## Background
Car-audio fitters want one car multi-channel power amplifier that drives a whole system: front, rear and subwoofer speakers, each in stereo. The player gives only line signals. The fitter screws the amplifier to the boot floor, wires it, sets it once and leaves it. After that the player's 12 V remote lead switches it.

## Goals
- Six channels of 50 W into 4 ohm, all driven together at 14.4 V, or three bridged pairs of 100 W into 4 ohm.
- Runs on any battery voltage from 11 to 16 V.
- Subwoofer and main-speaker filters adjustable at least from 50 to 100 Hz.
- Plays music averaging one eighth of rated power in 40 °C air without shutting down.
- No audible alternator noise.
- All settings made with a small screwdriver from one end, after mounting.
- Fuses changed from outside without tools. Any other part that wears can be changed with the electronics left in place.

## Constraints
- At most 400 mm wide, 340 mm deep and 70 mm high, terminals covered, cables not counted. At most 6.5 kg.
- Held by four 4 mm screws with 10 mm heads, driven from above. Must withstand 10 g shocks.
- Takes RCA phono plugs, ISO 8820-3 regular blade fuses, and battery cables 10 mm across with DIN 46234 lugs for 16 mm² (11 mm eye).
- Dry car interior. Live terminals must be covered once wired.
- 20,000 a year, at a factory cost of 95 euros or less.
- We have board assembly and test lines, a press shop, machining, plastics moulding and a paint line. Regular suppliers cast, forge, extrude, plate, wind coils, make circuit boards, cut film and rubber, and stock catalogue parts.

## Design

### What six channels ask of the battery

- **50 W into 4 ohm** needs peaks of √(2 × 50 × 4) = 20 V and 5 A. Rails of ±25 V leave 5 V for the output stage.
- **Six channels at full power** draw 6 × 2 × 25 × 5/π = 477 W from the rails. At an assumed 85% converter efficiency that is 560 W, or 39 A at 14.4 V.
- **Bridged**, each channel sees 2 ohm and peaks at 14.1 V and 7.07 A. Rails of ±20 V do, and draw 6 × 2 × 20 × 7.07/π = 540 W, about 44 A from the battery. This sets the 600 W transformer. Two 30 A fuses in parallel carry 22 A each.
- **Loud music**, at 6.25 W a channel, draws 2 × 25 × 1.77/π = 28 W and turns 22 W into heat. Six channels give 131 W, and the converter about 30 W more: 160 W in all. Bridged, at ±20 V and 2.5 A peak, the same sum gives about 187 W.

### Fins alone are too heavy

The case is a finned aluminium channel with about 0.29 m² of outer surface (1.08 m of outline × 0.27 m). At 10 W/m²K, 160 W lifts it 55 K, to 95 °C in 40 °C air. That is where the thermal cut-outs open.

| Choice | Taken | Alternative | Why it loses |
|---|---|---|---|
| Cooling | 360 × 270 × 60 mm case with a 40 mm fan | No fan; 400 × 300 × 70 mm with deeper fins | 0.48 m² rises only 33 K, but the extrusion grows from 3.7 to 5.1 kg and the product to 7.1 kg |
| Case | One extrusion forms roof, walls, fins and feet | Die casting | Large, dear die; casting alloy conducts about half as well |
| Power devices | On angle carriers, soldered to the boards outside the case | Screwed to the side walls | Horizontal screws inside a 256 mm channel; leads soldered in place |
| Circuit | Three boards | One board | The battery side and audio side could not be built and tested apart |

The fan moves 11 m³/h in free air. If half of that passes through the case, it removes about 1.7 W/K on top of the fins' 2.9, so the rise falls to about 35 K. This estimate needs a test.

### From twenty devices into the roof

Twelve output transistors, six converter transistors and two rectifiers are all in TO-220 cases. They sit at 15 mm pitch on five carriers, cut 90, 45 and 30 mm long from one angle profile. The web is 7 mm thick and the flange lies against the roof.

A steady sine at the worst level heats an output transistor with 25²/(π² × 4) = 16 W, or with 20²/(π² × 2) = 20 W when bridged. Its insulator, 0.3 mm of filled silicone at 1.6 W/mK under 145 mm² of tab, adds 1.3 K/W, or 26 K at 20 W. Plain silicone at about 0.2 W/mK would add eight times that.

The roof is only 6 mm thick under the grooves, too thin for an 8 mm blind hole. The screws therefore go up into the fin roots and the solid ribs beside the centre band.

### Boards that hang from the roof

The boards hang 31 mm below the roof with their parts upwards. The tallest fittings are 27 mm. Carriers are 31 mm high, as are the 30 mm standoffs with their 1 mm spring washers, so the boards lie flat.

The carriers' feet are located on their boards by 3.2 mm holes. Standoff and flange holes are 3.7 mm and take up the error. One standoff stands in the eye of each toroid, where the weight is.

Under the boards, the carrier-foot screw heads clear the insulating film by 1.3 mm. The bottom plate has button-head screws, 1.65 mm high, which stay 0.55 mm above the car's floor. Pan heads of 2.4 mm would touch it.

Battery ground and audio ground are kept separate against alternator noise.

### Two ends: settings and air in front, wiring and air behind

Both panels sit 2 mm inside the extrusion. In front are five screwdriver controls, three slide switches, a lamp and a grille. Control shafts end 1 mm inside the case's end.

The grille has 116 holes of 3.4 mm (1,053 mm²) and the rear panel 68 vents of 4 mm (854 mm²). The fan's open ring is 752 mm². Foam strips between grille and fan bracket help the fan to draw outside air. The 74 grille holes between the strips pass about 670 mm², a little less than the ring.

Panel screws sit 23 mm behind the faces, because controls reach 17 mm in and the fuse socket 19 mm. A driver from below passes behind them.

Each battery cell is 12 mm wide for the 11 mm lug eye. Fuses stand 11.3 mm out of the rear panel, enough to grip.

### Pieces and processes

The price target favours one extrusion die for the case, one angle for all carriers, and catalogue parts elsewhere.

| Piece | Material | Process | What it asks of the shape |
|---|---|---|---|
| Chassis | Aluminium 6063-T6 | Extrude, saw, drill, mill, tap, anodise | One section; roof grooves 7 mm wide and at most 14 mm deep, side gaps 5.3 mm wide and 24 mm deep |
| Carriers | Aluminium 6063-T6 | Saw from extruded angle, mill, drill, tap | Flat contact faces |
| Front and rear panels | Steel DC01, 1 mm | Progressive die, paint | Inner bend radius 1 mm; reliefs beside the raised middle |
| Grille | Steel DC01, 0.5 mm | Perforate, blank, weld, paint | 1.1 mm webs; plain rim |
| Bottom plate, fan bracket | Galvanised DX51D, 1 and 1.5 mm | Progressive die | One thickness each |
| Device insulators | Filled silicone, 0.3 mm | Steel-rule die | Holes of 3 mm or more |
| Insulating films | PET, 0.5 mm | Steel-rule die | Plain outlines |
| Terminal covers | TPE | Mould | Even wall, draft |
| Lamp lens | PC | Mould | Rim for the gate |
| Boards | FR4, 1.6 mm | Etch, drill, solder | Access holes for the roof screws |

Bought: semiconductors, thermal switches, toroids, controls, switches, terminals, RCA block, fuses and socket, fan, foam, standoffs, nuts and screws. M3 screws have a locking patch or a captive spring washer against shaking.

### Assembly

1. Screw devices to carriers and carriers to boards, then solder.
2. With the chassis upside down, fit standoffs. Lower the boards one at a time, and screw carriers and boards down.
3. Slide in the fan on its bracket and screw it to the roof through the boards' access holes.
4. Fit the rear panel, then the front panel.
5. Trim and test on a pair of shop fuses, then close the bottom.
6. Plug in the fuses. The covers go on after wiring.

### Check against the brief

| Target | Verdict |
|---|---|
| 6 × 50 W, 3 × 100 W | Rails and parts are sized for it; to be tested |
| 11 to 16 V | To be tested. The 4:9 transformer gives under 25 V at 11 V, so full power is expected only from about 12 V |
| Filters 50 to 100 Hz | Estimated 43 to 117 Hz; to be tested |
| Music in 40 °C air | Estimated case temperature 75 °C, or 81 °C bridged. The cut-outs sit on the output carriers and open at 95 °C. Bridged, the web adds 77 W × 0.014 m/(200 W/mK × 0.00063 m²) = 9 K, and the joint and roof add more, so less than 5 K is left. That rise is to be worked out and tested; if it is too high, the fan must be stronger |
| Alternator noise | To be tested |
| Settings from one end | Met, all in front |
| Fuses and wearing parts | Met for the fuses, which pull out from behind, and for the fan, which comes out after ten screws once the case is off the floor, boards in place. Missed for parts soldered to the boards, such as the switches. Controls and switches would have to move to small plug-in boards, which cost connectors and room: does the buyer want that for parts that are set once? |
| 400 × 340 × 70 mm | Met: 360 × 302.6 × 60 mm with covers |
| 6.5 kg | Met: 5.7 kg |
| Four screws from above | Met: a 10 mm head clears the side fins by 6 mm |
| 10 g shocks | Each foot screw takes 5.7 × 98/4 = 140 N. With a 35 mm lever on 70 × 6.5 mm of foot that is 10 MPa, against a yield strength of about 170 MPa: met for the feet. Boards and soldered parts to be tested |
| Plugs, fuses, lugs, cables | Met: RCA sockets 8.3 mm across, clips for 19.1 × 5.1 mm blade fuses, 12 mm cells for 11 mm eyes, and a power cover 10.6 mm high inside at its end for 10 mm cables |
| Covered terminals | Met: three covers |
| 95 euros | Not costed: prices at 20,000 a year must be added up before release; served by the single case extrusion, the shared angle and catalogue parts |

Trade-offs I accept:

- The load-mode switch lowers the rails for all channels, so 4 ohm speakers then get less than 50 W.
- A bridged woofer driven well past 100 W can trip the protection.
- Distortion rises towards 20 kHz, because I put stability first.
- The switch levers stand 0.55 mm proud of the case and rely on their detents.

I don't accept a converter without a limit: with the load-mode switch left at 4 ohm, a steady sine of 20 V peak into 2 ohm on all channels asks 6 × 2 × 25 × 10/π = 955 W of the 600 W transformer, and only a cut-out or a fuse would end that. The supply board's controller must therefore shut the converter down when the rails draw more than 600 W, averaged over a second; this circuit isn't in the model yet. Full bridged power, at 540 W, stays 10% below this. At 11 V the limit still lets 600 W / 0.85 / 11 V = 64 A through, 7% above the rating of the battery choke and power terminals. So the controller must also hold the battery current to 60 A, which at 11 V leaves 561 W for the rails. Both limits and their delay are to be tested.

The model below doesn't have plug-in controls; they wait for the buyer's answer.

design.py (build123d, millimetres) builds the pieces and their assembly, and ends with product, the parts list, where each made piece names the folder of its shop programs. Its other words: bodies: what moves as one, the first standing still; joins: how the copies of a body hold; joints: a tree, each at 0 in the pose drawn; holds_by: the pair that keeps a setting, or hand, or load; cables: drawn only; order: each copy with the way it comes from, and how far; show: about six seconds of the product at work; stands: false if it is held, hung or bolted down; mounted: what a wall, door or bench holds; yearly: how many are made in a year; spec: the ratings, loads, sizes and flows of such a product. Part 1 of 2:

FILE: design.py
"""Six-channel car power amplifier: a finned extrusion, closed by steel panels, over three circuit boards."""
import math

from build123d import *


# Chassis
WIDTH, DEPTH, HEIGHT = 360, 270, 60
WALL_X, ROOF_Z = 128, 40  # the room inside
CROWN_X, CROWN_R = 68, 320  # one arc runs over the fins and the shoulder
BAND_X, BAND_Z, BAND_T, POCKET_X = 52, 55.5, 6, 45  # dished centre band, and the pocket under it
GROOVES, GROOVE_W, GROOVE_TAPER, GROOVE_Z, FIN_PITCH = 7, 7, 0.5, 46, 11
SIDE_X, ROOT_X, SHOULDER_R = 161, 137, 6
SIDE_GAPS, SIDE_GAP, SIDE_PITCH, FOOT_T = 3, 5.3, 10.5, 6.5
VOID_X, VOID_Z, VOID_WALL, VOID_R = 154, 37.5, 6.5, 3
EDGE_R = 0.5
MOUNT_X, MOUNT_D, MOUNT_HOLE_Y, MOUNT_SLOT_Y = 172, 6.5, 80, 60  # for 4 mm flanged screws
M3, M3_CLEAR, BLIND_THREAD, BLIND_DRILL, M3_CORE = 3, 3.4, 7.2, 8, 2.5  # blind threads in the roof and the carriers' feet
FIN_X = [BAND_X + (GROOVE_W + FIN_PITCH) / 2 + i * FIN_PITCH for i in range(GROOVES - 1)]
INNER, MIDDLE, OUTER, BAND_RIB = FIN_X[0], FIN_X[2], FIN_X[4], POCKET_X + 4  # where the roof is thick enough for a thread

# Steel sheet
SHEET, BRACKET_T = 1, 1.5  # each is bent round a radius of its own thickness
NUT_HOLE, NUT_SHANK, NUT_D, NUT_H = 4.2, 0.9, 6.3, 1.5  # self-clinching nut M3
PANEL_Y, PANEL_Z, PANEL_PLAY, SIDE_PLAY = 133, 3.2, 0.6, 1.2  # the side play takes up the extrusion's tolerance
PANEL_X, HUMP_X = WALL_X - SIDE_PLAY, POCKET_X - PANEL_PLAY
RELIEF_W, RELIEF_Z = 1.5, 37.5  # bend reliefs beside the raised middle
LOW_FLANGE, TOP_FLANGE, TOP_TAB, TOP_TAB_X = 12, 7, 28, 76
PANEL_SCREWS = [(s * x, 23) for s in (-1, 1) for x in (MIDDLE, OUTER)]  # x, and depth behind the face
PLATE_SCREWS = [(-79, 7), (63, 7)]  # between the pins, and away from the battery line
PLATE_END_X, PLATE_Y, LIP_Y, LIP_H = 124, 131, 119, 8
LINER_W, LINER_L, LINER_T, LINER_R = 248, 236, 0.5, 3
STRIP_X, STRIP_Y, STRIP_W, STRIP_L = 96, 124, 58, 14  # film on the rear panel's flange, under the battery's pins

# Front
CONTROL_Z, POT_HOLE = 19, 8
POT_X, POT_GANGS = [-106, -87, 55, 71, 87], [2, 4, 2, 4, 4]  # two sensitivities, subwoofer level, low pass, high pass
SWITCH_X, SWITCH_POLES = [-70, -51, 103], [2, 4, 2]  # subwoofer source, crossover, load mode
SWITCH_WINDOW, LEVER_W, LEVER_H, SWITCH_TRAVEL = (11.2, 7), 5.6, 5.6, 4
POT_HEAD, POT_TURN = 6, 300
LAMP_X, LENS_HOLE, LENS_D, LENS_L, LENS_RIM, LENS_RIM_T = 119, 3.8, 3.5, 1.6, 6, 1.2
WINDOW_W, WINDOW_H, WINDOW_Z, WINDOW_R = 78, 28, 27.5, 3
GRILLE_W, GRILLE_H, GRILLE_T, GRILLE_R, MESH_D, MESH_PITCH = 86, 36, 0.5, 2, 3.4, 4.5
MESH = [((i - 8 + row % 2 / 2) * MESH_PITCH, (row - 3) * 3.9) for row in range(7) for i in range(17 - row % 2)]

# Fan, 40 x 40 x 10, and its bracket
FAN_S, FAN_T, FAN_P, FAN_BORE, FAN_HUB, FAN_Y, FAN_Z = 40, 10, 32, 37.4, 21, -123, 27
FAN_PLATE_W, FAN_PLATE_H, FAN_OPENING, FAN_ARM_Z, FAN_TAB_W, FAN_TAB_L, FAN_TAB_HOLE = 68, 43, 36, (27, 36), 12, 15, 10
GASKET_X, GASKET_W, GASKET_H, GASKET_T = 29, 10, 42, 7  # foam between bracket and grille, so that the fan draws outside air
FAN_SCREWS = [(s * FAN_P / 2, FAN_Z + s * FAN_P / 2) for s in (-1, 1)]

# Rear
TERMINALS = {  # x, poles, tiers, pitch; the power cells take DIN 46234 lugs for 16 mm2
    "Subwoofer": (-48, 4, 1, 10), "Speaker": (10, 4, 2, 10), "Power": (70, 3, 1, 14)}
LUG_ROOM = {"Subwoofer": 0, "Speaker": 0, "Power": 2}  # more depth behind the screw, for the lug's eye
TIER_Z, TIER_H, TIER_L, TIER_STEP, BARRIER, EAR_Z, BLOCK_T = 2, 12, 12, 9, 2, 8, 13
RCA_X, RCA_PITCH, RCA_Z, RCA_D, RCA_PIN, RCA_HOLE = -100, 15, (7, 21), 8.3, 3.2, 10.5  # RCA phono sockets
SOCKET_X, SOCKET_SIZE, SOCKET_EAR_Z, FUSE_PITCH, FUSE_Z = 113, (24, 18, 27), (9, 23), 15, 16
FUSE_W, FUSE_T, FUSE_L, BLADE_PITCH = 19.1, 5.1, 12.3, 9.3  # ISO 8820-3 regular blade fuse
BLADE_T, BLADE_W, BLADE_L, CLIP_GRIP = 0.65, 5.2, 6.5, 0.04
WINDOW_PLAY, EAR_HOLE, PILOT_D, VENT_D = 0.6, 3.8, 2.3, 4
VENTS = [(x, z) for xs, zs in ((range(-39, 40, 6), (39, 45)), (range(-72, -17, 6), (27, 33)), (range(39, 94, 6), (27, 33)))
         for x in xs for z in zs]
COVER_T, COVER_SLEEVE, COVER_NOSE, COVER_FLARE, COVER_SQUEEZE, COVER_BEAD = 1.5, 12, 10, 1.2, 0.2, 0.3
COVER_TAPER = {"Subwoofer": (4, 2), "Speaker": (4, 2), "Power": (1.5, 0.5)}  # of the nose, sideways and in height

# Heat carriers with their TO-220 devices, and the standoffs, which are as high
STANDOFF_L, STANDOFF_AF, STUD_L, STUD_NECK, WASHER_D, WASHER_T = 30, 5.5, 6, 0.75, 5.6, 1
STAND = STANDOFF_L + WASHER_T
BOARD_TOP = ROOF_Z - STAND
BOARD_T, ACCESS_D, BOARD_HOLE, FLOAT_HOLE, LEAD_L = 1.6, 7, 3.2, 3.7, 3  # boards float on the standoffs, flanges on their screws
WEB_T, WEB_Z, FOOT_L, FLANGE_T, FLANGE_W, FLANGE_HOLE, DEVICE_PITCH, DEVICE_Z = 7, 4, 8, 5, 20, 15, 15, 17
PAD_T, PAD_H, PAD_Z, PAD_HOLE, TAB_T, BUSH_T, TO126_T = 0.3, 20, 14, 3.2, 1.3, 1, 3.25
DEVICE_SCREW_L, DEVICE_WASHERS = 10, 1.3
DEVICE_COUNT = {"Output": 6, "Converter": 3, "Rectifier": 2}
FLANGE_HOLES = {"Output": (-38, -8, 38), "Converter": (-12, 12), "Rectifier": (-8, 8)}
SENSORS = {  # on the back of the web, where they take the temperature of the output MOSFETs
    "Output": ["Bias transistor", "Fan thermostat", "Bias transistor", "Thermal cut-out", "Bias transistor"], "Converter": [], "Rectifier": []}


def on_board(x, y, turn=0):
    return Location((x, y, BOARD_TOP), (0, 0, turn))


CARRIERS = [  # kind, board, place, devices
    ("Output", "Amplifier", on_board(FLANGE_HOLE - INNER, -47, 180), ["P MOSFET", "N MOSFET"] * 3),
    ("Output", "Amplifier", on_board(FLANGE_HOLE - INNER, 59, 180), ["P MOSFET", "N MOSFET"] * 3),
    ("Converter", "Supply", on_board(OUTER - FLANGE_HOLE, -13), ["Converter MOSFET"] * 3),
    ("Converter", "Supply", on_board(OUTER - FLANGE_HOLE, 37), ["Converter MOSFET"] * 3),
    ("Rectifier", "Supply", on_board(INNER - FLANGE_HOLE, -36), ["Negative rectifier", "Positive rectifier"]),
]

# Boards and what stands on them
EDGE_X, EDGE_Y, FAN_BAY = 124.5, 131.5, FAN_PLATE_W / 2 + 1
OUTLINES = {
    "Amplifier": [(-EDGE_X, -130), (-FAN_BAY, -130), (-FAN_BAY, -104), (6, -104), (6, 67), (47, 67), (47, 117), (39, 117), (39, EDGE_Y), (-EDGE_X, EDGE_Y)],
    "Supply": [(10, -64), (EDGE_X, -64), (EDGE_X, EDGE_Y), (50, EDGE_Y), (50, 64), (10, 64)],
    "Filter": [(FAN_BAY, -130), (EDGE_X, -130), (EDGE_X, -68), (FAN_BAY, -68)],
}
TOROID_D, TOROID_H, TOROID_LEADS, CHOKE_D, CHOKE_H, CHOKE_LEADS = 48, 22, (-25, 100, 25, -100, 180, -125), 36, 20, (60, 225)
TOROID_XY, CHOKE_XY, EARTH_XY = (BAND_RIB, 12), (OUTER, 84), (OUTER, -56)
STANDOFFS = {  # one stands in the eye of each heavy toroid
    "Amplifier": [(-OUTER, -96), (-OUTER, -20), (-OUTER, 96), (-BAND_RIB, -109)],
    "Supply": [TOROID_XY, CHOKE_XY, EARTH_XY, (MIDDLE, 98)],
    "Filter": [(BAND_RIB, -96), (MIDDLE, -74), (OUTER, -99)],
}
TOROID_AT, CHOKE_AT = on_board(*TOROID_XY), on_board(*CHOKE_XY)
POT_AT = [on_board(x, SHEET + 2 - PANEL_Y) for x in POT_X]
SWITCH_AT = [on_board(x, SHEET + 2 - PANEL_Y) for x in SWITCH_X]
TERMINAL_AT = {name: on_board(size[0], PANEL_Y - SHEET) for name, size in TERMINALS.items()}
RCA_AT = on_board(RCA_X, PANEL_Y - SHEET)
SOCKET_AT = on_board(SOCKET_X, PANEL_Y - SHEET)
LINK_AT, MODE_AT = {"Amplifier": (-39.5, -115), "Filter": (39.5, -115)}, {"Filter": (106, -73), "Supply": (84, -59)}
HEAT_AT, FAN_PLUG_AT, RAIL_PLUG_AT, RAIL_PLUG_PITCH = {"Amplifier": (-14, -99), "Supply": (70, -59)}, (-1, -98), (15, 6), 3.96


def spaced(count, pitch):
    return [(i - (count - 1) / 2) * pitch for i in range(count)]


# Leads of the bought parts: (hole in the board, places in the order of the pin numbers)
TO220_PINS = 1.1, [(-2.6, -y) for y in spaced(3, 2.54)]
TO126_PINS = 1.1, [(-1.75, -y) for y in spaced(3, 2.28)]
THERMOSTAT_PINS = 1.1, TO220_PINS[1][::2]
RCA_PINS = 1.3, [(x, y) for x in spaced(3, RCA_PITCH) for y in (-3, -6.5, -10)]
FUSE_PINS = 2.6, [(0, -6), (0, -15)]
FUSE_AT = [SOCKET_AT * Pos(x, 0) for x in spaced(2, FUSE_PITCH)]
RAIL_PINS = 2.4, [(-45, 6), (-25.5, 6), (-9, 13)]  # wires into the amplifier board: minus, plus, ground


def pot_pins(gangs):
    return 1, [(x, 4 + 2.5 * gang) for gang in range(gangs) for x in spaced(3, 2.5)]


def switch_pins(poles):
    return 1, [(x, 4 + 2.5 * pole) for pole in range(poles) for x in spaced(3, SWITCH_TRAVEL)]


def terminal_pins(name):
    _, poles, tiers, pitch = TERMINALS[name]
    hole, back = (3.2, 6) if name == "Power" else (1.8, 5)
    return hole, [(x, -back - 6 * tier) for tier in range(tiers) for x in spaced(poles, pitch)]


def toroid_pins(d, angles):
    return 3.2, [((d / 2 + 2) * math.cos(math.radians(a)), (d / 2 + 2) * math.sin(math.radians(a))) for a in angles]


def along_web(names):
    return spaced(len(names), DEVICE_PITCH)


SEATS = [seat for kind, _, at, devices in CARRIERS for seat in (  # name and place of all that is screwed to a carrier
    *[(name, at * Pos(-PAD_T, y)) for name, y in zip(devices, along_web(devices))],
    *[(name, at * Location((WEB_T, y, 0), (0, 0, 180))) for name, y in zip(SENSORS[kind], along_web(SENSORS[kind]))])]


def seats(*names):
    return [at for name, at in SEATS if name in names]


def web_holes(kind):
    return sorted(spaced(DEVICE_COUNT[kind], DEVICE_PITCH) + along_web(SENSORS[kind]))


def carrier_feet(kind):
    return [(WEB_T / 2, y) for y in spaced(2, DEVICE_COUNT[kind] * DEVICE_PITCH - FOOT_L)]


def xy(place):
    return place.position.X, place.position.Y


SOLDERED = {
    "Amplifier": [*[(TO220_PINS, at) for at in seats("P MOSFET", "N MOSFET")], *[(TO126_PINS, at) for at in seats("Bias transistor")],
                  *[(THERMOSTAT_PINS, at) for at in seats("Fan thermostat", "Thermal cut-out")], (RCA_PINS, RCA_AT), (RAIL_PINS, Pos()),
                  *[(terminal_pins(name), TERMINAL_AT[name]) for name in ("Subwoofer", "Speaker")],
                  *zip(map(pot_pins, POT_GANGS[:2]), POT_AT), *zip(map(switch_pins, SWITCH_POLES[:2]), SWITCH_AT)],
    "Supply": [*[(TO220_PINS, at) for at in seats("Converter MOSFET", "Positive rectifier", "Negative rectifier")],
               (terminal_pins("Power"), TERMINAL_AT["Power"]), *[(FUSE_PINS, at) for at in FUSE_AT],
               (toroid_pins(TOROID_D, TOROID_LEADS), TOROID_AT), (toroid_pins(CHOKE_D, CHOKE_LEADS), CHOKE_AT)],
    "Filter": [*zip(map(pot_pins, POT_GANGS[2:]), POT_AT[2:]), (switch_pins(SWITCH_POLES[2]), SWITCH_AT[2])],
}

# Screws
FEET = {board: [xy(at * Pos(foot)) for kind, owner, at, _ in CARRIERS if owner == board for foot in carrier_feet(kind)] for board in OUTLINES}
FOOT_SCREWS, BOARD_SCREWS = sum(FEET.values(), []), sum(STANDOFFS.values(), [])
CARRIER_SCREWS = [xy(at * Pos(FLANGE_HOLE, y)) for kind, _, at, _ in CARRIERS for y in FLANGE_HOLES[kind]]
BRACKET_SCREWS = [(s * INNER, FAN_Y + FAN_TAB_HOLE) for s in (-1, 1)]
ROOF_SCREWS = [(x, s * (PANEL_Y - depth)) for s in (-1, 1) for x, depth in PANEL_SCREWS]
PLATE_HOLES = [(x, s * (PANEL_Y - depth)) for s in (-1, 1) for x, depth in PLATE_SCREWS]
ROOF_HOLES = CARRIER_SCREWS + BOARD_SCREWS + BRACKET_SCREWS + ROOF_SCREWS
RCA_EARS = [(x, sum(RCA_Z) / 2) for x in spaced(2, RCA_PITCH)]


def terminal_size(name):
    _, poles, tiers, pitch = TERMINALS[name]
    return poles * pitch + BARRIER, tiers * TIER_H


def terminal_ears(name):
    return spaced(2, terminal_size(name)[0] + 9)


EAR_SCREWS = [(RCA_X + x, BOARD_TOP + z) for x, z in RCA_EARS] + [(SOCKET_X, BOARD_TOP + z) for z in SOCKET_EAR_Z] + [
    (size[0] + x, BOARD_TOP + EAR_Z) for name, size in TERMINALS.items() for x in terminal_ears(name)]

# Openings in the panels: round (x, z, d) and rectangular (x, z, width, height, corner radius)
FRONT_HOLES = [(x, CONTROL_Z, POT_HOLE) for x in POT_X] + [(LAMP_X, CONTROL_Z, LENS_HOLE)]
FRONT_WINDOWS = [(x, CONTROL_Z, *SWITCH_WINDOW, 0.5) for x in SWITCH_X] + [(0, WINDOW_Z, WINDOW_W, WINDOW_H, WINDOW_R)]
REAR_HOLES = [(RCA_X + x, BOARD_TOP + z, RCA_HOLE) for x in spaced(3, RCA_PITCH) for z in RCA_Z] + [
    (*at, EAR_HOLE) for at in EAR_SCREWS] + [(*at, VENT_D) for at in VENTS]
REAR_WINDOWS = [(xy(at)[0], BOARD_TOP + FUSE_Z, FUSE_T + 2 * WINDOW_PLAY, FUSE_W + 2 * WINDOW_PLAY, 0.5) for at in FUSE_AT] + [
    (size[0], BOARD_TOP + TIER_Z + size[2] * TIER_H / 2, *[s + 2 * WINDOW_PLAY for s in terminal_size(name)], 0.5)
    for name, size in TERMINALS.items()]

UP = (Align.CENTER, Align.CENTER, Align.MIN)
BACK = (Align.CENTER, Align.MIN, Align.MIN)
FORWARD = (Align.CENTER, Align.MAX, Align.MIN)
BAND_RISE = HEIGHT - CROWN_R + math.sqrt(CROWN_R**2 - (CROWN_X - BAND_X) ** 2) - BAND_Z
DISH_R = (BAND_X**2 + BAND_RISE**2) / (2 * BAND_RISE)


def is_corner(vertex, edges):
    a, b = [e % t for e in edges for t in (0, 1) if (e @ t - vertex.center()).length < 0.001]
    return a.cross(b).length > 0.05


def chassis_section():
    with BuildSketch() as section:
        Rectangle(SIDE_X, HEIGHT, align=Align.MIN)
        with Locations((CROWN_X, HEIGHT - CROWN_R)):
            Circle(CROWN_R, mode=Mode.INTERSECT)
        fillet(section.vertices().group_by(Axis.X)[-1].sort_by(Axis.Y)[-1], SHOULDER_R)
        Rectangle(BAND_X + GROOVE_TAPER, HEIGHT, align=Align.MIN)
        with Locations((0, BAND_Z + DISH_R)):
            Circle(DISH_R, mode=Mode.SUBTRACT)
        Rectangle(WIDTH / 2, FOOT_T, align=Align.MIN)
        Rectangle(WALL_X, ROOF_Z, align=Align.MIN, mode=Mode.SUBTRACT)
        with BuildSketch(mode=Mode.SUBTRACT):  # pocket under the band
            Rectangle(POCKET_X, HEIGHT, align=Align.MIN)
            with Locations((0, BAND_Z + DISH_R)):
                Circle(DISH_R + BAND_T, mode=Mode.SUBTRACT)
        with Locations(*[(BAND_X + i * FIN_PITCH, GROOVE_Z) for i in range(GROOVES)]):
            Polygon((GROOVE_TAPER, 0), (GROOVE_W - GROOVE_TAPER, 0), (GROOVE_W, HEIGHT - GROOVE_Z + 1),
                    (0, HEIGHT - GROOVE_Z + 1), align=None, mode=Mode.SUBTRACT)
        with Locations(*[(ROOT_X, FOOT_T + i * SIDE_PITCH) for i in range(SIDE_GAPS)]):
            Rectangle(SIDE_X, SIDE_GAP, align=Align.MIN, mode=Mode.SUBTRACT)
        with BuildSketch(mode=Mode.SUBTRACT) as void:  # hollow shoulder
            with Locations((ROOT_X, VOID_Z)):
                Rectangle(VOID_X - ROOT_X, HEIGHT, align=Align.MIN)
            with Locations((CROWN_X, HEIGHT - CROWN_R)):
                Circle(CROWN_R - VOID_WALL, mode=Mode.INTERSECT)
            fillet(void.vertices().group_by(Axis.X)[-1].sort_by(Axis.Y)[-1], VOID_R)
        mirror(about=Plane.YZ)
        fillet([v for v in section.vertices() if is_corner(v, section.edges())], EDGE_R)
    return section.sketch


def make_chassis():
    with BuildPart() as chassis:
        with BuildSketch(Plane.XZ):
            add(chassis_section())
        extrude(amount=DEPTH / 2, both=True)
        with BuildSketch():
            with GridLocations(2 * MOUNT_X, 2 * MOUNT_HOLE_Y, 2, 2):
                Circle(MOUNT_D / 2)
            with GridLocations(WIDTH, 2 * MOUNT_SLOT_Y, 2, 2):
                SlotCenterToCenter(WIDTH - 2 * MOUNT_X, MOUNT_D)
        extrude(amount=FOOT_T, mode=Mode.SUBTRACT)
        with Locations(*[(x, y, ROOF_Z) for x, y in ROOF_HOLES]):
            Cylinder(M3 / 2, BLIND_THREAD, align=UP, mode=Mode.SUBTRACT)
            Cylinder(M3_CORE / 2, BLIND_DRILL, align=UP, mode=Mode.SUBTRACT)
    return chassis.part


def folded(thickness, *middle_line):
    """The section of a bent steel sheet."""
    with BuildSketch() as section:
        with BuildLine():
            FilletPolyline(*middle_line, radius=1.5 * thickness)
        trace(line_width=thickness)
    return section.sketch


def make_panel(holes, windows, inward):
    """The outer face lies at y = 0; the flanges point to y = inward."""
    half = SHEET / 2
    with BuildPart() as panel:
        with BuildSketch(Plane.YZ):
            add(folded(SHEET, *[(inward * y, z) for y, z in ((LOW_FLANGE, PANEL_Z + half), (half, PANEL_Z + half),
                                                             (half, ROOF_Z - half), (TOP_TAB, ROOF_Z - half))]))
        extrude(amount=PANEL_X, both=True)
        with BuildSketch(Plane.XY.offset(RELIEF_Z)):
            Rectangle(2 * (HUMP_X + RELIEF_W), 2 * TOP_TAB)
            with Locations((0, inward * (TOP_FLANGE + TOP_TAB / 2))):
                Rectangle(2 * TOP_TAB_X, TOP_TAB)
            with Locations(*[(x, inward * depth) for x, depth in PANEL_SCREWS]):
                Circle(M3_CLEAR / 2)
        extrude(amount=ROOF_Z, mode=Mode.SUBTRACT)
        with BuildSketch(Plane.XZ):  # raised middle that follows the band
            with Locations((0, RELIEF_Z)):
                Rectangle(2 * HUMP_X, HEIGHT - RELIEF_Z, align=(Align.CENTER, Align.MIN))
            with Locations((0, BAND_Z + DISH_R)):
                Circle(DISH_R + BAND_T + PANEL_PLAY, mode=Mode.SUBTRACT)
        extrude(amount=-inward * SHEET)
        with BuildSketch(Plane.XZ):
            for x, z, d in holes:
                with Locations((x, z)):
                    Circle(d / 2)
            for x, z, *size in windows:
                with Locations((x, z)):
                    RectangleRounded(*size)
        extrude(amount=SHEET, both=True, mode=Mode.SUBTRACT)
        with Locations(*[(x, inward * depth, PANEL_Z) for x, depth in PLATE_SCREWS]):
            Cylinder(NUT_HOLE / 2, SHEET, align=UP, mode=Mode.SUBTRACT)
    return panel.part


def make_front_panel():
    return make_panel(FRONT_HOLES, FRONT_WINDOWS, 1)


def make_rear_panel():
    return make_panel(REAR_HOLES, REAR_WINDOWS, -1)

def make_grille():
    with BuildPart() as grille:
        with BuildSketch():
            RectangleRounded(GRILLE_W, GRILLE_H, GRILLE_R)
            with Locations(*MESH):
                Circle(MESH_D / 2, mode=Mode.SUBTRACT)
        extrude(amount=GRILLE_T)
    return grille.part


def make_lamp_lens():
    with BuildPart() as lens:
        Cylinder(LENS_D / 2, LENS_L, align=UP)
        fillet(lens.edges().sort_by(Axis.Z)[-1], 0.5)
        with Locations((0, 0, -LENS_RIM_T)):
            Cylinder(LENS_RIM / 2, LENS_RIM_T, align=UP)
    return lens.part

def make_bottom_plate():
    side = PANEL_X - SHEET / 2
    with BuildPart() as plate:
        with BuildSketch(Plane.XZ):
            add(folded(SHEET, (-side, LIP_H), (-side, SHEET / 2), (side, SHEET / 2), (side, LIP_H)))
        extrude(amount=LIP_Y, both=True)
        with BuildSketch():
            Rectangle(2 * PLATE_END_X, 2 * PLATE_Y)
        extrude(amount=SHEET)
        with Locations(*PLATE_HOLES):
            Hole(M3_CLEAR / 2)
    return plate.part


def make_insulating_sheet():
    with BuildPart() as sheet:
        with BuildSketch():
            RectangleRounded(LINER_W, LINER_L, LINER_R)
        extrude(amount=LINER_T)
    return sheet.part


def make_flange_insulator():
    with BuildPart() as strip:
        with BuildSketch():
            RectangleRounded(STRIP_W, STRIP_L, LINER_R)
        extrude(amount=LINER_T)
    return strip.part


def make_fan_bracket():
    """The fan lies against the face at y = 0."""
    (low, high), half = FAN_ARM_Z, BRACKET_T / 2
    with BuildPart() as bracket:
        with BuildSketch(Plane.XZ):
            with Locations((0, FAN_Z)):
                Rectangle(FAN_PLATE_W, FAN_PLATE_H)
            with Locations((0, (low + high) / 2)):
                Rectangle(2 * INNER + FAN_TAB_W, high - low)
            with Locations((0, FAN_Z)):
                Circle(FAN_OPENING / 2, mode=Mode.SUBTRACT)
        extrude(amount=BRACKET_T)
        with BuildSketch(Plane.YZ.offset(-INNER), Plane.YZ.offset(INNER)):
            add(folded(BRACKET_T, (-half, high), (-half, ROOF_Z - half), (FAN_TAB_L, ROOF_Z - half)))
        extrude(amount=FAN_TAB_W / 2, both=True)
        with Locations(*[(s * INNER, FAN_TAB_HOLE) for s in (-1, 1)]):
            Hole(M3_CLEAR / 2)
        with Locations(*[Location((x, 0, z), (90, 0, 0)) for x, z in FAN_SCREWS]):
            Hole(NUT_HOLE / 2)
    return bracket.part


def carrier_section():
    with BuildSketch() as section:
        Polygon((0, 0), (WEB_T, 0), (WEB_T, STAND - FLANGE_T), (FLANGE_W, STAND - FLANGE_T), (FLANGE_W, STAND), (0, STAND), align=None)
        fillet(section.vertices(), EDGE_R)
    return section.sketch


def make_carrier(kind):
    """An angle that stands on the board on two feet, and leads the heat from the devices, on the face at x = 0, up into the roof."""
    length = DEVICE_COUNT[kind] * DEVICE_PITCH
    with BuildPart() as carrier:
        with BuildSketch(Plane.XZ):
            add(carrier_section())
        extrude(amount=length / 2, both=True)
        Box(2 * FLANGE_W, length - 2 * FOOT_L, WEB_Z, align=UP, mode=Mode.SUBTRACT)
        with Locations(*carrier_feet(kind)):
            Cylinder(M3 / 2, BLIND_THREAD, align=UP, mode=Mode.SUBTRACT)
            Cylinder(M3_CORE / 2, BLIND_DRILL, align=UP, mode=Mode.SUBTRACT)
        with Locations(*[(FLANGE_HOLE, y) for y in FLANGE_HOLES[kind]]):
            Hole(FLOAT_HOLE / 2)
        with Locations(*[Location((0, y, DEVICE_Z), (0, 90, 0)) for y in web_holes(kind)]):
            Hole(M3 / 2)
    return carrier.part


def make_insulator(kind):
    devices = DEVICE_COUNT[kind]
    with BuildPart() as pad:
        with BuildSketch(Plane.YZ):
            with Locations((0, PAD_Z)):
                RectangleRounded(devices * DEVICE_PITCH - 1, PAD_H, 1)
            with Locations(*[(y, DEVICE_Z) for y in spaced(devices, DEVICE_PITCH)]):
                Circle(PAD_HOLE / 2, mode=Mode.SUBTRACT)
        extrude(amount=-PAD_T)
    return pad.part


def make_output_carrier():
    return make_carrier("Output")


def make_converter_carrier():
    return make_carrier("Converter")


def make_rectifier_carrier():
    return make_carrier("Rectifier")


def make_output_insulator():
    return make_insulator("Output")


def make_converter_insulator():
    return make_insulator("Converter")


def make_rectifier_insulator():
    return make_insulator("Rectifier")


def cover_form(name, wall):
    """The cover's inside with its flared mouth and gripping bead, or with a wall its drafted outside."""
    w, h = [s - 2 * COVER_SQUEEZE for s in terminal_size(name)]
    sleeve = COVER_SLEEVE + (TERMINALS[name][2] - 1) * TIER_STEP
    mouth = [(0, -COVER_FLARE, -COVER_FLARE), (1, -COVER_FLARE, -COVER_FLARE), (3, 0, 0)]
    bead = [] if wall else [(4, 0, 0), (5.5, COVER_BEAD, COVER_BEAD), (7, 0, 0)]
    with BuildPart() as form:
        for z, in_w, in_h in [*mouth, *bead, (sleeve, 0, 0), (sleeve + COVER_NOSE, *COVER_TAPER[name])]:
            skin = wall and wall + (sleeve - min(z, sleeve)) * math.tan(math.radians(1))
            with BuildSketch(Plane.XY.offset(z)):
                RectangleRounded(w + 2 * (skin - in_w), h + 2 * (skin - in_h), wall + 0.5)
        loft(ruled=True)
    return form.part


def make_cover(name):
    """A soft boot that grips the terminal block and narrows round the wires."""
    with BuildPart() as cover:
        add(cover_form(name, COVER_T))
        add(cover_form(name, 0), mode=Mode.SUBTRACT)
    return cover.part


def make_subwoofer_cover():
    return make_cover("Subwoofer")


def make_speaker_cover():
    return make_cover("Speaker")


def make_power_cover():
    return make_cover("Power")


def board_face(name):
    """The outline, with holes for the board's screws and for a screwdriver to reach the roof."""
    with BuildSketch() as face:
        Polygon(*OUTLINES[name], align=None)
        fillet(face.vertices(), 1)
        for places, d in ((FOOT_SCREWS, BOARD_HOLE), (BOARD_SCREWS, FLOAT_HOLE), (CARRIER_SCREWS + BRACKET_SCREWS + ROOF_SCREWS, ACCESS_D)):
            with Locations(*places):
                Circle(d / 2, mode=Mode.SUBTRACT)
    return face.face()


def make_board(name):
    with BuildPart() as board:
        with BuildSketch():
            add(board_face(name))
            for (hole, pins), at in SOLDERED[name]:
                with Locations(*[xy(at * Pos(pin)) for pin in pins]):
                    Circle(hole / 2, mode=Mode.SUBTRACT)
        extrude(amount=BOARD_T)
    return board.part


def make_amplifier_board():
    return make_board("Amplifier")


def make_supply_board():
    return make_board("Supply")


def make_filter_board():
    return make_board("Filter")


# Bought parts; those on a board stand on z = 0
def leads(pins, height):
    hole, places = pins
    with BuildPart() as wires:
        with Locations(*[(x, y, -LEAD_L) for x, y in places]):
            Cylinder(hole / 2 - 0.1, LEAD_L + height, align=UP)
    return wires.part


def make_to220(pins):
    with BuildPart() as device:
        with BuildSketch(Plane.YZ):
            with Locations((0, DEVICE_Z - 5)):
                Rectangle(10, 15.6)
            with Locations((0, DEVICE_Z)):
                Circle(1.85, mode=Mode.SUBTRACT)
        extrude(amount=-TAB_T)
        with BuildSketch(Plane.YZ):
            with Locations((0, DEVICE_Z - 8.3)):
                Rectangle(10, 9)
        extrude(amount=-4.5)
        add(leads(pins, 5))
    return device.part


def make_to126():
    with BuildPart() as device:
        with BuildSketch(Plane.YZ):
            with Locations((0, DEVICE_Z - 1.6)):
                Rectangle(8, 11)
            with Locations((0, DEVICE_Z)):
                Circle(1.6, mode=Mode.SUBTRACT)
        extrude(amount=-TO126_T)
        add(leads(TO126_PINS, DEVICE_Z - 6))
    return device.part


def make_bush():
    with BuildPart() as bush:
        Cylinder(3, BUSH_T, align=UP)
        Cylinder(1.8, 2 * (TAB_T - 0.1), align=Align.CENTER)
        with Locations((0, 0, BUSH_T)):
            Cylinder(3, TAB_T, align=UP, mode=Mode.SUBTRACT)
        Hole(1.55)
    return bush.part


def make_pot_body(gangs):
    with BuildPart() as body:
        Box(9.5, 4 + 2.5 * gangs, CONTROL_Z - BOARD_TOP + 5, align=BACK)
        add(leads(pot_pins(gangs), 1))
        with Locations(Location((0, 0, CONTROL_Z - BOARD_TOP), (90, 0, 0))):
            Cylinder(2.05, 8, mode=Mode.SUBTRACT)
    return body.part


def make_pot_shaft():
    with BuildPart() as shaft:
        with Locations(Location((0, 0, CONTROL_Z - BOARD_TOP), (90, 0, 0))):
            Cylinder(2, 7.9)
            with Locations((0, 0, 0.1)):
                Cylinder(POT_HEAD / 2, 3.9, align=UP)
        chamfer(shaft.edges().sort_by(Axis.Y)[0], 0.4)
        with Locations((0, -4, CONTROL_Z - BOARD_TOP)):
            Box(1.2, 3, POT_HEAD, mode=Mode.SUBTRACT)  # screwdriver slot
    return shaft.part


def make_switch_body(poles):
    with BuildPart() as body:
        Box(14, 4 + 2.5 * poles, CONTROL_Z - BOARD_TOP + 4, align=BACK)
        add(leads(switch_pins(poles), 1))
        with Locations((0, 0, CONTROL_Z - BOARD_TOP)):
            Box(LEVER_W + SWITCH_TRAVEL + 0.1, 6, LEVER_H + 0.1, mode=Mode.SUBTRACT)
    return body.part


def make_switch_lever():
    with BuildPart() as lever:
        with Locations((SWITCH_TRAVEL / 2, -1.3, CONTROL_Z - BOARD_TOP)):
            Box(LEVER_W, 8.5, LEVER_H)
        with Locations(*[(SWITCH_TRAVEL / 2 + x, -5.5, CONTROL_Z - BOARD_TOP) for x in spaced(3, 1.3)]):
            Box(0.5, 0.8, LEVER_H, mode=Mode.SUBTRACT)  # grip
    return lever.part


def terminal_cells(name):
    """The middle of the floor of each cell; the lower tier stands further out."""
    _, poles, tiers, pitch = TERMINALS[name]
    return [(x, TIER_L + LUG_ROOM[name] + (tiers - 1 - tier) * TIER_STEP - 4, TIER_Z + tier * TIER_H + 4) for tier in range(tiers) for x in spaced(poles, pitch)]


def make_terminal_contacts(name):
    (hole, pins), width = terminal_pins(name), TERMINALS[name][3] - BARRIER - 1
    with BuildPart() as contacts:
        for (x, y, z), pin in zip(terminal_cells(name), pins):
            add(leads((hole, [pin]), z + 0.5))
            with Locations((x, pin[1] - hole / 2, z)):
                Box(width, y + 3.5 - pin[1] + hole / 2, 1, align=BACK)
            with Locations((x, y, z)):
                Cylinder(2, 3, align=UP)
            with Locations((x, y, z + 2.4)):
                Box(width, 7, 0.8, align=UP)  # wire clamp under the screw's head
                Cylinder(3.2, 3.2, align=UP)
            with Locations((x, y, z + 5.6)):
                Box(7, 1, 2, mode=Mode.SUBTRACT)
    return contacts.part


def make_terminal_block(name):
    _, _, tiers, pitch = TERMINALS[name]
    w, h = terminal_size(name)
    with BuildPart() as block:
        Box(w, BLOCK_T, TIER_Z + h + 1, align=FORWARD)
        Box(w + 15, BLOCK_T, 2 * EAR_Z - 2, align=FORWARD)
        for tier in range(tiers):
            with BuildSketch(Plane.XZ):
                with Locations((0, TIER_Z + (tier + 1) * TIER_H / 2)):
                    RectangleRounded(w, (tier + 1) * TIER_H, 0.5)
            extrude(amount=-TIER_L - LUG_ROOM[name] - (tiers - 1 - tier) * TIER_STEP)
        with Locations(*terminal_cells(name)):
            Box(pitch - BARRIER, 8 + 2 * LUG_ROOM[name], TIER_H - 4, align=UP, mode=Mode.SUBTRACT)
        with Locations(*[Location((x, 0, EAR_Z), (90, 0, 0)) for x in terminal_ears(name)]):
            Hole(PILOT_D / 2)
        add(make_terminal_contacts(name), mode=Mode.SUBTRACT)
    return block.part


def make_rca_sockets():
    with BuildPart() as sockets:
        with BuildSketch(Plane.XZ.offset(3)):
            with Locations(*[(x, z) for x in spaced(3, RCA_PITCH) for z in RCA_Z]):
                Circle(RCA_D / 2)
                Circle(RCA_D / 2 - 0.6, mode=Mode.SUBTRACT)
        extrude(amount=-13)
        add(leads(RCA_PINS, RCA_Z[0] - RCA_D / 2 + 0.3))
    return sockets.part


def make_rca_block():
    with BuildPart() as block:
        Box(3 * RCA_PITCH, 12, sum(RCA_Z) - 1, align=FORWARD)
        with Locations(*[Location((x, 0, z), (-90, 0, 0)) for x in spaced(3, RCA_PITCH) for z in RCA_Z]):
            Cylinder(RCA_D / 2 - 0.6, 9.5, align=UP)
            Hole(RCA_PIN / 2)
        with Locations(*[Location((x, 0, z), (90, 0, 0)) for x, z in RCA_EARS]):
            Hole(PILOT_D / 2)
        add(make_rca_sockets(), mode=Mode.SUBTRACT)
    return block.part


def make_fuse(blade=BLADE_T):
    with BuildPart() as fuse:
        with Locations((0, FUSE_L / 2, FUSE_Z)):
            Box(FUSE_T, FUSE_L, FUSE_W)
        with Locations(*[(0, -BLADE_L / 2, FUSE_Z + z) for z in spaced(2, BLADE_PITCH)]):
            Box(blade, BLADE_L, BLADE_W)
    return fuse.part


def make_fuse_socket():
    with BuildPart() as socket:
        Box(*SOCKET_SIZE, align=FORWARD)
        with Locations(*[(x, 0) for x in spaced(2, FUSE_PITCH)]):
            add(leads(FUSE_PINS, 1))
            add(make_fuse(BLADE_T - CLIP_GRIP), mode=Mode.SUBTRACT)
        with Locations(*[Location((0, 0, z), (90, 0, 0)) for z in SOCKET_EAR_Z]):
            Hole(PILOT_D / 2)
    return socket.part


def make_toroid(d, h, angles):
    with BuildPart() as toroid:
        with BuildSketch(Plane.XZ):
            with Locations((0.35 * d, h / 2)):
                RectangleRounded(0.3 * d, h, 0.1 * d)
        revolve(axis=Axis.Z)
        add(leads(toroid_pins(d, angles), h / 2 + 1))
        with Locations(*[Rot(0, 0, a) * Pos(d / 2, 0, h / 2) for a in angles]):
            Box(5, 2, 3)
    return toroid.part


def make_fan_frame():
    """Air flows toward -z, and leaves past the struts at z = 0."""
    with BuildPart() as frame:
        with BuildSketch():
            RectangleRounded(FAN_S, FAN_S, 3.4)
            Circle(FAN_BORE / 2, mode=Mode.SUBTRACT)
            with GridLocations(FAN_P, FAN_P, 2, 2):
                Circle(1.75, mode=Mode.SUBTRACT)
        extrude(amount=FAN_T)
        with BuildSketch():
            Circle(FAN_HUB / 2)
            with PolarLocations(14.5, 3):
                Rectangle(9.6, 3.8)
        extrude(amount=2)
    return frame.part


def make_fan_rotor():
    with BuildPart() as rotor:
        with Locations((0, 0, 2.2)):
            Cylinder(FAN_HUB / 2, 7.3, align=UP)
        with Locations((0, 0, 6)):
            with PolarLocations(13.6, 7):
                Box(8, 9, 0.8, rotation=(38, 0, 0))
    return rotor.part


def make_fan_gasket():
    with BuildPart() as gasket:
        Box(GASKET_W, GASKET_H, GASKET_T, align=UP)
    return gasket.part


def make_screw(length, d=M3):
    """Pan head, cross recess; the shank points to -z."""
    with BuildPart() as screw:
        Cylinder(2.8, 2.4, align=UP)
        fillet(screw.edges().sort_by(Axis.Z)[-1], 1.2)
        with Locations((0, 0, -length)):
            Cylinder(d / 2, length, align=UP)
        with Locations((0, 0, 2.4)):
            Box(3, 0.7, 3, mode=Mode.SUBTRACT)
            Box(0.7, 3, 3, mode=Mode.SUBTRACT)
    return screw.part


def make_device_screw():
    """With its captive spring washer and plain washer, whose underside lies at z = 0."""
    with BuildPart() as screw:
        Cylinder(3, 0.5, align=UP)
        Cylinder(2.7, DEVICE_WASHERS, align=UP)
        with Locations((0, 0, DEVICE_WASHERS)):
            add(make_screw(DEVICE_SCREW_L))
    return screw.part


def make_standoff():
    """The stud points to -z."""
    with BuildPart() as standoff:
        Cylinder(0.59 * STANDOFF_AF, STANDOFF_L, align=UP)
        chamfer(standoff.edges().filter_by(GeomType.CIRCLE), 0.08 * STANDOFF_AF)
        with BuildSketch():
            RegularPolygon(STANDOFF_AF / 2, 6, major_radius=False, rotation=30)
        extrude(amount=STANDOFF_L, mode=Mode.INTERSECT)
        with Locations((0, 0, STANDOFF_L)):
            Hole(M3 / 2, STUD_L)
        with Locations((0, 0, -STUD_L)):
            Cylinder(M3 / 2, STUD_L - STUD_NECK, align=UP)
            Cylinder(M3 / 2 - 0.325, STUD_L, align=UP)
        chamfer(standoff.edges().group_by(Axis.Z)[0], 0.3)
    return standoff.part


def make_spring_washer():
    with BuildPart() as washer:
        Cylinder(WASHER_D / 2, WASHER_T, align=UP)
        Hole(WASHER_D / 2 - WASHER_T)
        with Locations(Location((WASHER_D / 2, 0, WASHER_T / 2), (30, 0, 0))):
            Box(WASHER_D / 2, 0.22, 4 * WASHER_T, mode=Mode.SUBTRACT)
    return washer.part


def make_button_screw(length):
    """Button head, hexagon socket; the shank points to -z."""
    with BuildPart() as screw:
        Cylinder(2.85, 1.65, align=UP)
        fillet(screw.edges().sort_by(Axis.Z)[-1], 1.4)
        with Locations((0, 0, -length)):
            Cylinder(M3 / 2, length, align=UP)
        with BuildSketch(Plane.XY.offset(0.6)):
            RegularPolygon(1, 6, major_radius=False)
        extrude(amount=2, mode=Mode.SUBTRACT)
    return screw.part


def make_clinch_nut():
    with BuildPart() as nut:
        Cylinder(NUT_D / 2, NUT_H, align=UP)
        with Locations((0, 0, -NUT_SHANK)):
            Cylinder(NUT_HOLE / 2, NUT_SHANK, align=UP)
        Hole(M3 / 2)
    return nut.part


def from_below(points, z):
    return [Location((x, y, z), (180, 0, 0)) for x, y in points]


def carriers(kind):
    return [at for name, _, at, _ in CARRIERS if name == kind]


def on_device(height):
    return Location((-height, 0, DEVICE_Z), (0, -90, 0))


def cover_at(name):
    return TERMINAL_AT[name] * Location((0, SHEET + 3, TIER_Z + terminal_size(name)[1] / 2), (-90, 0, 0))


if __name__ == "__main__":
    board_level, fan_at = Pos(0, 0, BOARD_TOP - BOARD_T), Location((0, FAN_Y + FAN_T, FAN_Z), (90, 0, 0))
    to220, thermostat, to126, bush = make_to220(TO220_PINS), make_to220(THERMOSTAT_PINS), make_to126(), make_bush()
    standoff, washer, device_screw, shaft, lever = make_standoff(), make_spring_washer(), make_device_screw(), make_pot_shaft(), make_switch_lever()
    screw = {length: make_screw(length) for length in (6, 10, 14)}
    tapping_screw, button_screw, nut, gasket = make_screw(9.5, 2.9), make_button_screw(4), make_clinch_nut(), make_fan_gasket()
    assembly = Compound(children=[
        Pos() * make_chassis(),  # Chassis-1
        Pos(0, -PANEL_Y) * make_front_panel(),  # Front panel-1
        Pos(0, PANEL_Y) * make_rear_panel(),  # Rear panel-1
        Location((0, SHEET - PANEL_Y, WINDOW_Z), (-90, 0, 0)) * make_grille(),  # Grille-1
        Location((LAMP_X, SHEET - PANEL_Y, CONTROL_Z), (90, 0, 0)) * make_lamp_lens(),  # Lamp lens-1
        Pos(0, 0, PANEL_Z - SHEET) * make_bottom_plate(),  # Bottom plate-1
        Pos(0, 0, PANEL_Z) * make_insulating_sheet(),  # Insulating sheet-1
        Pos(STRIP_X, STRIP_Y, PANEL_Z + SHEET) * make_flange_insulator(),  # Flange insulator-1
        *[at * washer for at in from_below(BOARD_SCREWS, ROOF_Z)],  # Spring washer
        *[at * standoff for at in from_below(BOARD_SCREWS, ROOF_Z - WASHER_T)],  # Standoff
        Pos(0, FAN_Y) * make_fan_bracket(),  # Fan bracket-1
        *[Location((s * GASKET_X, FAN_Y - BRACKET_T, FAN_Z), (90, 0, 0)) * gasket for s in (-1, 1)],  # Fan gasket
        fan_at * make_fan_frame(),  # Fan frame-1
        fan_at * make_fan_rotor(),  # Fan rotor-1
        board_level * make_amplifier_board(),  # Amplifier board-1
        board_level * make_supply_board(),  # Supply board-1
        board_level * make_filter_board(),  # Filter board-1
        *[at * make_output_carrier() for at in carriers("Output")],  # Output carrier
        *[at * make_converter_carrier() for at in carriers("Converter")],  # Converter carrier
        *[at * make_rectifier_carrier() for at in carriers("Rectifier")],  # Rectifier carrier
        *[at * make_output_insulator() for at in carriers("Output")],  # Output insulator
        *[at * make_converter_insulator() for at in carriers("Converter")],  # Converter insulator
        *[at * make_rectifier_insulator() for at in carriers("Rectifier")],  # Rectifier insulator
        *[at * to220 for at in seats("P MOSFET")],  # P MOSFET

        *[at * to220 for at in seats("N MOSFET")],  # N MOSFET
        *[at * to220 for at in seats("Converter MOSFET")],  # Converter MOSFET
        *[at * to220 for at in seats("Positive rectifier")],  # Positive rectifier
        *[at * to220 for at in seats("Negative rectifier")],  # Negative rectifier
        *[at * thermostat for at in seats("Fan thermostat")],  # Fan thermostat
        *[at * thermostat for at in seats("Thermal cut-out")],  # Thermal cut-out
        *[at * to126 for at in seats("Bias transistor")],  # Bias transistor

        *[at * on_device(TAB_T) * bush for name, at in SEATS if name != "Bias transistor"],  # Insulating bush
        TOROID_AT * make_toroid(TOROID_D, TOROID_H, TOROID_LEADS),  # Transformer-1
        CHOKE_AT * make_toroid(CHOKE_D, CHOKE_H, CHOKE_LEADS),  # Battery choke-1
        *[at * make_pot_body(2) for at in POT_AT[0:3:2]],  # Level pot
        *[at * shaft for at in POT_AT[0:3:2]],  # Level pot shaft
        POT_AT[1] * make_pot_body(4),  # Sensitivity pot-1
        POT_AT[1] * shaft,  # Sensitivity pot shaft-1
        *[at * make_pot_body(4) for at in POT_AT[3:]],  # Filter pot
        *[at * shaft for at in POT_AT[3:]],  # Filter pot shaft
        *[at * make_switch_body(2) for at in SWITCH_AT[::2]],  # Selector switch
        *[at * lever for at in SWITCH_AT[::2]],  # Selector switch lever
        SWITCH_AT[1] * make_switch_body(4),  # Crossover switch-1
        SWITCH_AT[1] * lever,  # Crossover switch lever-1
        RCA_AT * make_rca_block(),  # RCA block-1
        RCA_AT * make_rca_sockets(),  # RCA contacts-1
        TERMINAL_AT["Subwoofer"] * make_terminal_block("Subwoofer"),  # Subwoofer block-1
        TERMINAL_AT["Subwoofer"] * make_terminal_contacts("Subwoofer"),  # Subwoofer contacts-1
        TERMINAL_AT["Speaker"] * make_terminal_block("Speaker"),  # Speaker block-1
        TERMINAL_AT["Speaker"] * make_terminal_contacts("Speaker"),  # Speaker contacts-1
        TERMINAL_AT["Power"] * make_terminal_block("Power"),  # Power block-1
        TERMINAL_AT["Power"] * make_terminal_contacts("Power"),  # Power contacts-1
        cover_at("Subwoofer") * make_subwoofer_cover(),  # Subwoofer cover-1
        cover_at("Speaker") * make_speaker_cover(),  # Speaker cover-1
        cover_at("Power") * make_power_cover(),  # Power cover-1
        SOCKET_AT * make_fuse_socket(),  # Fuse socket-1
        *[at * make_fuse() for at in FUSE_AT],  # Fuse
        *[at * on_device(TO126_T if name == "Bias transistor" else TAB_T + BUSH_T) * device_screw for name, at in SEATS],  # Device screw
        *[at * screw[10] for at in from_below(CARRIER_SCREWS, ROOF_Z - FLANGE_T)],  # Carrier screw
        *[at * screw[6] for at in from_below(BRACKET_SCREWS, ROOF_Z - BRACKET_T)],  # Bracket screw
        *[at * screw[6] for at in from_below(FOOT_SCREWS, BOARD_TOP - BOARD_T)],  # Foot screw
        *[at * screw[6] for at in from_below(BOARD_SCREWS, BOARD_TOP - BOARD_T)],  # Board screw
        *[at * screw[6] for at in from_below(ROOF_SCREWS, ROOF_Z - SHEET)],  # Panel screw
        *[at * button_screw for at in from_below(PLATE_HOLES, PANEL_Z - SHEET)],  # Plate screw
        *[Location((x, FAN_Y + FAN_T, z), (-90, 0, 0)) * screw[14] for x, z in FAN_SCREWS],  # Fan screw
        *[Location((x, PANEL_Y, z), (-90, 0, 0)) * tapping_screw for x, z in EAR_SCREWS],  # Terminal screw
        *[Location((x, FAN_Y - BRACKET_T, z), (90, 0, 0)) * nut for x, z in FAN_SCREWS],  # Fan nut
        *[Pos(x, y, PANEL_Z + SHEET) * nut for x, y in PLATE_HOLES],  # Panel nut
    ])


def made(material, finish, *names):
    return {name: {"folder": name.lower().replace(" ", "_"), "material": material, "finish": finish} for name in names}


def bought(unit, *pieces):
    return {name: {"bought": unit, "grams": grams, "material": material, "finish": finish} for name, grams, material, finish in pieces}


def thread(male, z0, z1):
    return {"male": male, "d": M3, "pitch": 0.5, "from": [0, 0, z0], "to": [0, 0, z1]}


def copies(name, count, first=1):
    return [f"{name}-{first + i}" for i in range(count)]


def put(names, way, travel=50):
    return {"put": names, "from": way, "travel": travel}


def numbered(names):
    return [f"{name}-{names[:i + 1].count(name)}" for i, name in enumerate(names)]


ABOVE, BELOW, FRONT, REAR = [0, 0, 1], [0, 0, -1], [0, -1, 0], [0, 1, 0]
CASE, STEEL, RESIN, GILT = "light grey paint", "zinc steel", ("PBT", "black plastic"), ("brass", "gold")
TO220, SHAFT, LEVER = (2, "copper", "black plastic"), (0.5, "aluminium", "aluminium"), (0.4, "POM", "light grey plastic")
DEVICES = numbered([name for name, _ in SEATS])
POTS = numbered(["Level pot", "Sensitivity pot", "Level pot", "Filter pot", "Filter pot"])
SWITCHES = numbered(["Selector switch", "Crossover switch", "Selector switch"])
KNOBS = dict(zip(["subwoofer sensitivity", "main sensitivity", "subwoofer level", "low pass", "high pass"], POTS))
SLIDES = dict(zip(["subwoofer source", "crossover", "load mode"], SWITCHES))
MOVING = {**{pot: pot.replace("-", " shaft-") for pot in POTS}, **{switch: switch.replace("-", " lever-") for switch in SWITCHES}}
NUTS = {"Fan bracket-1": copies("Fan nut", 2), "Front panel-1": copies("Panel nut", 2), "Rear panel-1": copies("Panel nut", 2, 3)}
DEVICE_BOARDS = [board for kind, board, _, devices in CARRIERS for _ in devices + SENSORS[kind]]
DEVICE_SCREWS = dict(zip(DEVICES, copies("Device screw", len(DEVICES))))
BUSHES = dict(zip([device for device in DEVICES if "Bias" not in device], copies("Insulating bush", len(DEVICES))))
UNITS = {  # what is soldered into each board besides the power devices: the piece with the pins first
    "Amplifier": [*[[c, MOVING[c]] for c in POTS[:2] + SWITCHES[:2]], *[[f"{n} contacts-1", f"{n} block-1"] for n in ("RCA", "Subwoofer", "Speaker")]],
    "Supply": [["Transformer-1"], ["Battery choke-1"], ["Power contacts-1", "Power block-1"], ["Fuse socket-1"]],
    "Filter": [[c, MOVING[c]] for c in POTS[2:] + SWITCHES[2:]],
}


def screwed_on(devices, side):
    layers = devices, [BUSHES[device] for device in devices if device in BUSHES], [DEVICE_SCREWS[device] for device in devices]
    return [put(layer, [side, 0, 0], 20) for layer in layers if layer]


def board_group(board):
    """The devices are screwed to their carriers, and these to the board; only then is all soldered in."""
    steps, first = [], 0
    for i, (carrier, (kind, owner, at, devices)) in enumerate(zip(numbered([f"{c[0]} carrier" for c in CARRIERS]), CARRIERS)):
        back, last, side = first + len(devices), first + len(devices + SENSORS[kind]), 1 if at.position.X < 0 else -1
        if owner == board:
            steps += [{"group": carrier.lower(), "steps": [{"put": [carrier]}, put([carrier.replace("carrier", "insulator")], [side, 0, 0], 20),
                                                           *screwed_on(DEVICES[first:back], side), *screwed_on(DEVICES[back:last], -side)]},
                      put(["@" + carrier.lower()], ABOVE), put(copies("Foot screw", 2, 2 * i + 1), BELOW)]
        first = last
    return {"group": board, "steps": [{"put": [f"{board} board-1"]}, *[put(unit, ABOVE) for unit in UNITS[board]], *steps]}


def with_nuts(sheet, way, *more):
    """A piece of sheet gets its nuts on the bench."""
    return {"group": sheet.lower(), "steps": [{"put": [sheet]}, put(NUTS[sheet], way, 10), *more]}


def wire(d, colour, *points):
    """A lead that rises from its first pad and drops onto its last."""
    ways = [ABOVE] + [[b - a for a, b in zip(p, q)] for p, q in zip(points, points[2:])] + [BELOW]
    return {"d": d, "finish": f"{colour} plastic", "through": [["case", p, way] for p, way in zip(points, ways)]}


PLUG_Z, RAIL_PLUG_Z = BOARD_TOP + 6, BOARD_TOP + 11
product = {
    "name": "Six-channel car power amplifier",
    "yearly": 20000,
    "pieces": {
        **made("aluminium 6063-T6", "anodised aluminium", "Chassis"),  # its sawn ends are brushed before anodising
        **made("steel DC01", CASE, "Front panel", "Rear panel", "Grille"),
        **made("galvanised steel DX51D", STEEL, "Bottom plate", "Fan bracket"),
        **made("PC", "clear", "Lamp lens"),
        **made("PET", "white plastic", "Insulating sheet", "Flange insulator"),
        **made("aluminium 6063-T6", "aluminium", *[f"{kind} carrier" for kind in DEVICE_COUNT]),  # heat paste lies on their flanges
        **made("silicone", "grey rubber", *[f"{kind} insulator" for kind in DEVICE_COUNT]),  # ceramic-filled on glass cloth, 1.6 W/mK
        **made("TPE", "black rubber", *[f"{name} cover" for name in TERMINALS]),
        **made("FR4", "green plastic", *[f"{name} board" for name in OUTLINES]),
        **bought("axial fan 40 x 40 x 10, 12 V 1 W, 11 m3/h", ("Fan frame", 10, *RESIN), ("Fan rotor", 7, *RESIN)),
        **bought("self-adhesive foam tape 10 x 10, 42 long", ("Fan gasket", 0.2, "foam", "dark grey rubber")),  # drawn as squeezed by 30%
        **bought("P-channel MOSFET IRF9540N, 100 V 23 A, TO-220", ("P MOSFET", *TO220)),
        **bought("N-channel MOSFET IRF540N, 100 V 33 A, TO-220", ("N MOSFET", *TO220)),
        **bought("N-channel MOSFET IRF3205, 55 V 75 A, TO-220", ("Converter MOSFET", *TO220)),
        **bought("dual rectifier MUR1620CT, 200 V 16 A, TO-220", ("Positive rectifier", *TO220)),
        **bought("dual rectifier MUR1620CTR, 200 V 16 A, TO-220", ("Negative rectifier", *TO220)),
        **bought("thermal switch, closes at 70 C, 1 A, TO-220", ("Fan thermostat", *TO220)),
        **bought("thermal switch, opens at 95 C, 1 A, TO-220", ("Thermal cut-out", *TO220)),
        **bought("NPN transistor BD139, insulated TO-126", ("Bias transistor", 0.8, "epoxy", "black plastic")),
        **bought("insulating bush for TO-220, M3", ("Insulating bush", 0.04, "PPS", "white plastic")),
        **bought("ferrite toroid transformer, 4 + 4 to 9 + 9 turns, 38 kHz, 600 W", ("Transformer", 140, "copper", "copper")),
        **bought("toroid choke 5 uH 60 A", ("Battery choke", 90, "copper", "copper")),
        **bought("right-angle PCB potentiometer 9 mm, 2 x 10k", ("Level pot", 4, STEEL, STEEL), ("Level pot shaft", *SHAFT)),
        **bought("right-angle PCB potentiometer 9 mm, 4 x 10k", ("Sensitivity pot", 6, STEEL, STEEL), ("Sensitivity pot shaft", *SHAFT)),
        **bought("right-angle PCB potentiometer 9 mm, 4 x 20k", ("Filter pot", 6, STEEL, STEEL), ("Filter pot shaft", *SHAFT)),
        **bought("right-angle slide switch 2P2T, 50 V 0.3 A", ("Selector switch", 3, STEEL, STEEL), ("Selector switch lever", *LEVER)),
        **bought("right-angle slide switch 4P2T, 50 V 0.3 A", ("Crossover switch", 5, STEEL, STEEL), ("Crossover switch lever", *LEVER)),
        **bought("PCB block of six RCA sockets", ("RCA block", 16, *RESIN), ("RCA contacts", 10, *GILT)),
        **bought("PCB barrier terminal, 4 poles, 20 A", ("Subwoofer block", 16, *RESIN), ("Subwoofer contacts", 9, *GILT)),
        **bought("PCB barrier terminal, 8 poles, 20 A", ("Speaker block", 30, *RESIN), ("Speaker contacts", 22, *GILT)),
        **bought("PCB barrier terminal, 3 poles, 60 A", ("Power block", 17, *RESIN), ("Power contacts", 11, *GILT)),
        **bought("right-angle PCB socket with spring clips for two blade fuses, 2 x 30 A", ("Fuse socket", 16, *RESIN)),
        **bought("blade fuse 30 A 32 V, ISO 8820-3", ("Fuse", 1.5, "zinc", "green plastic")),
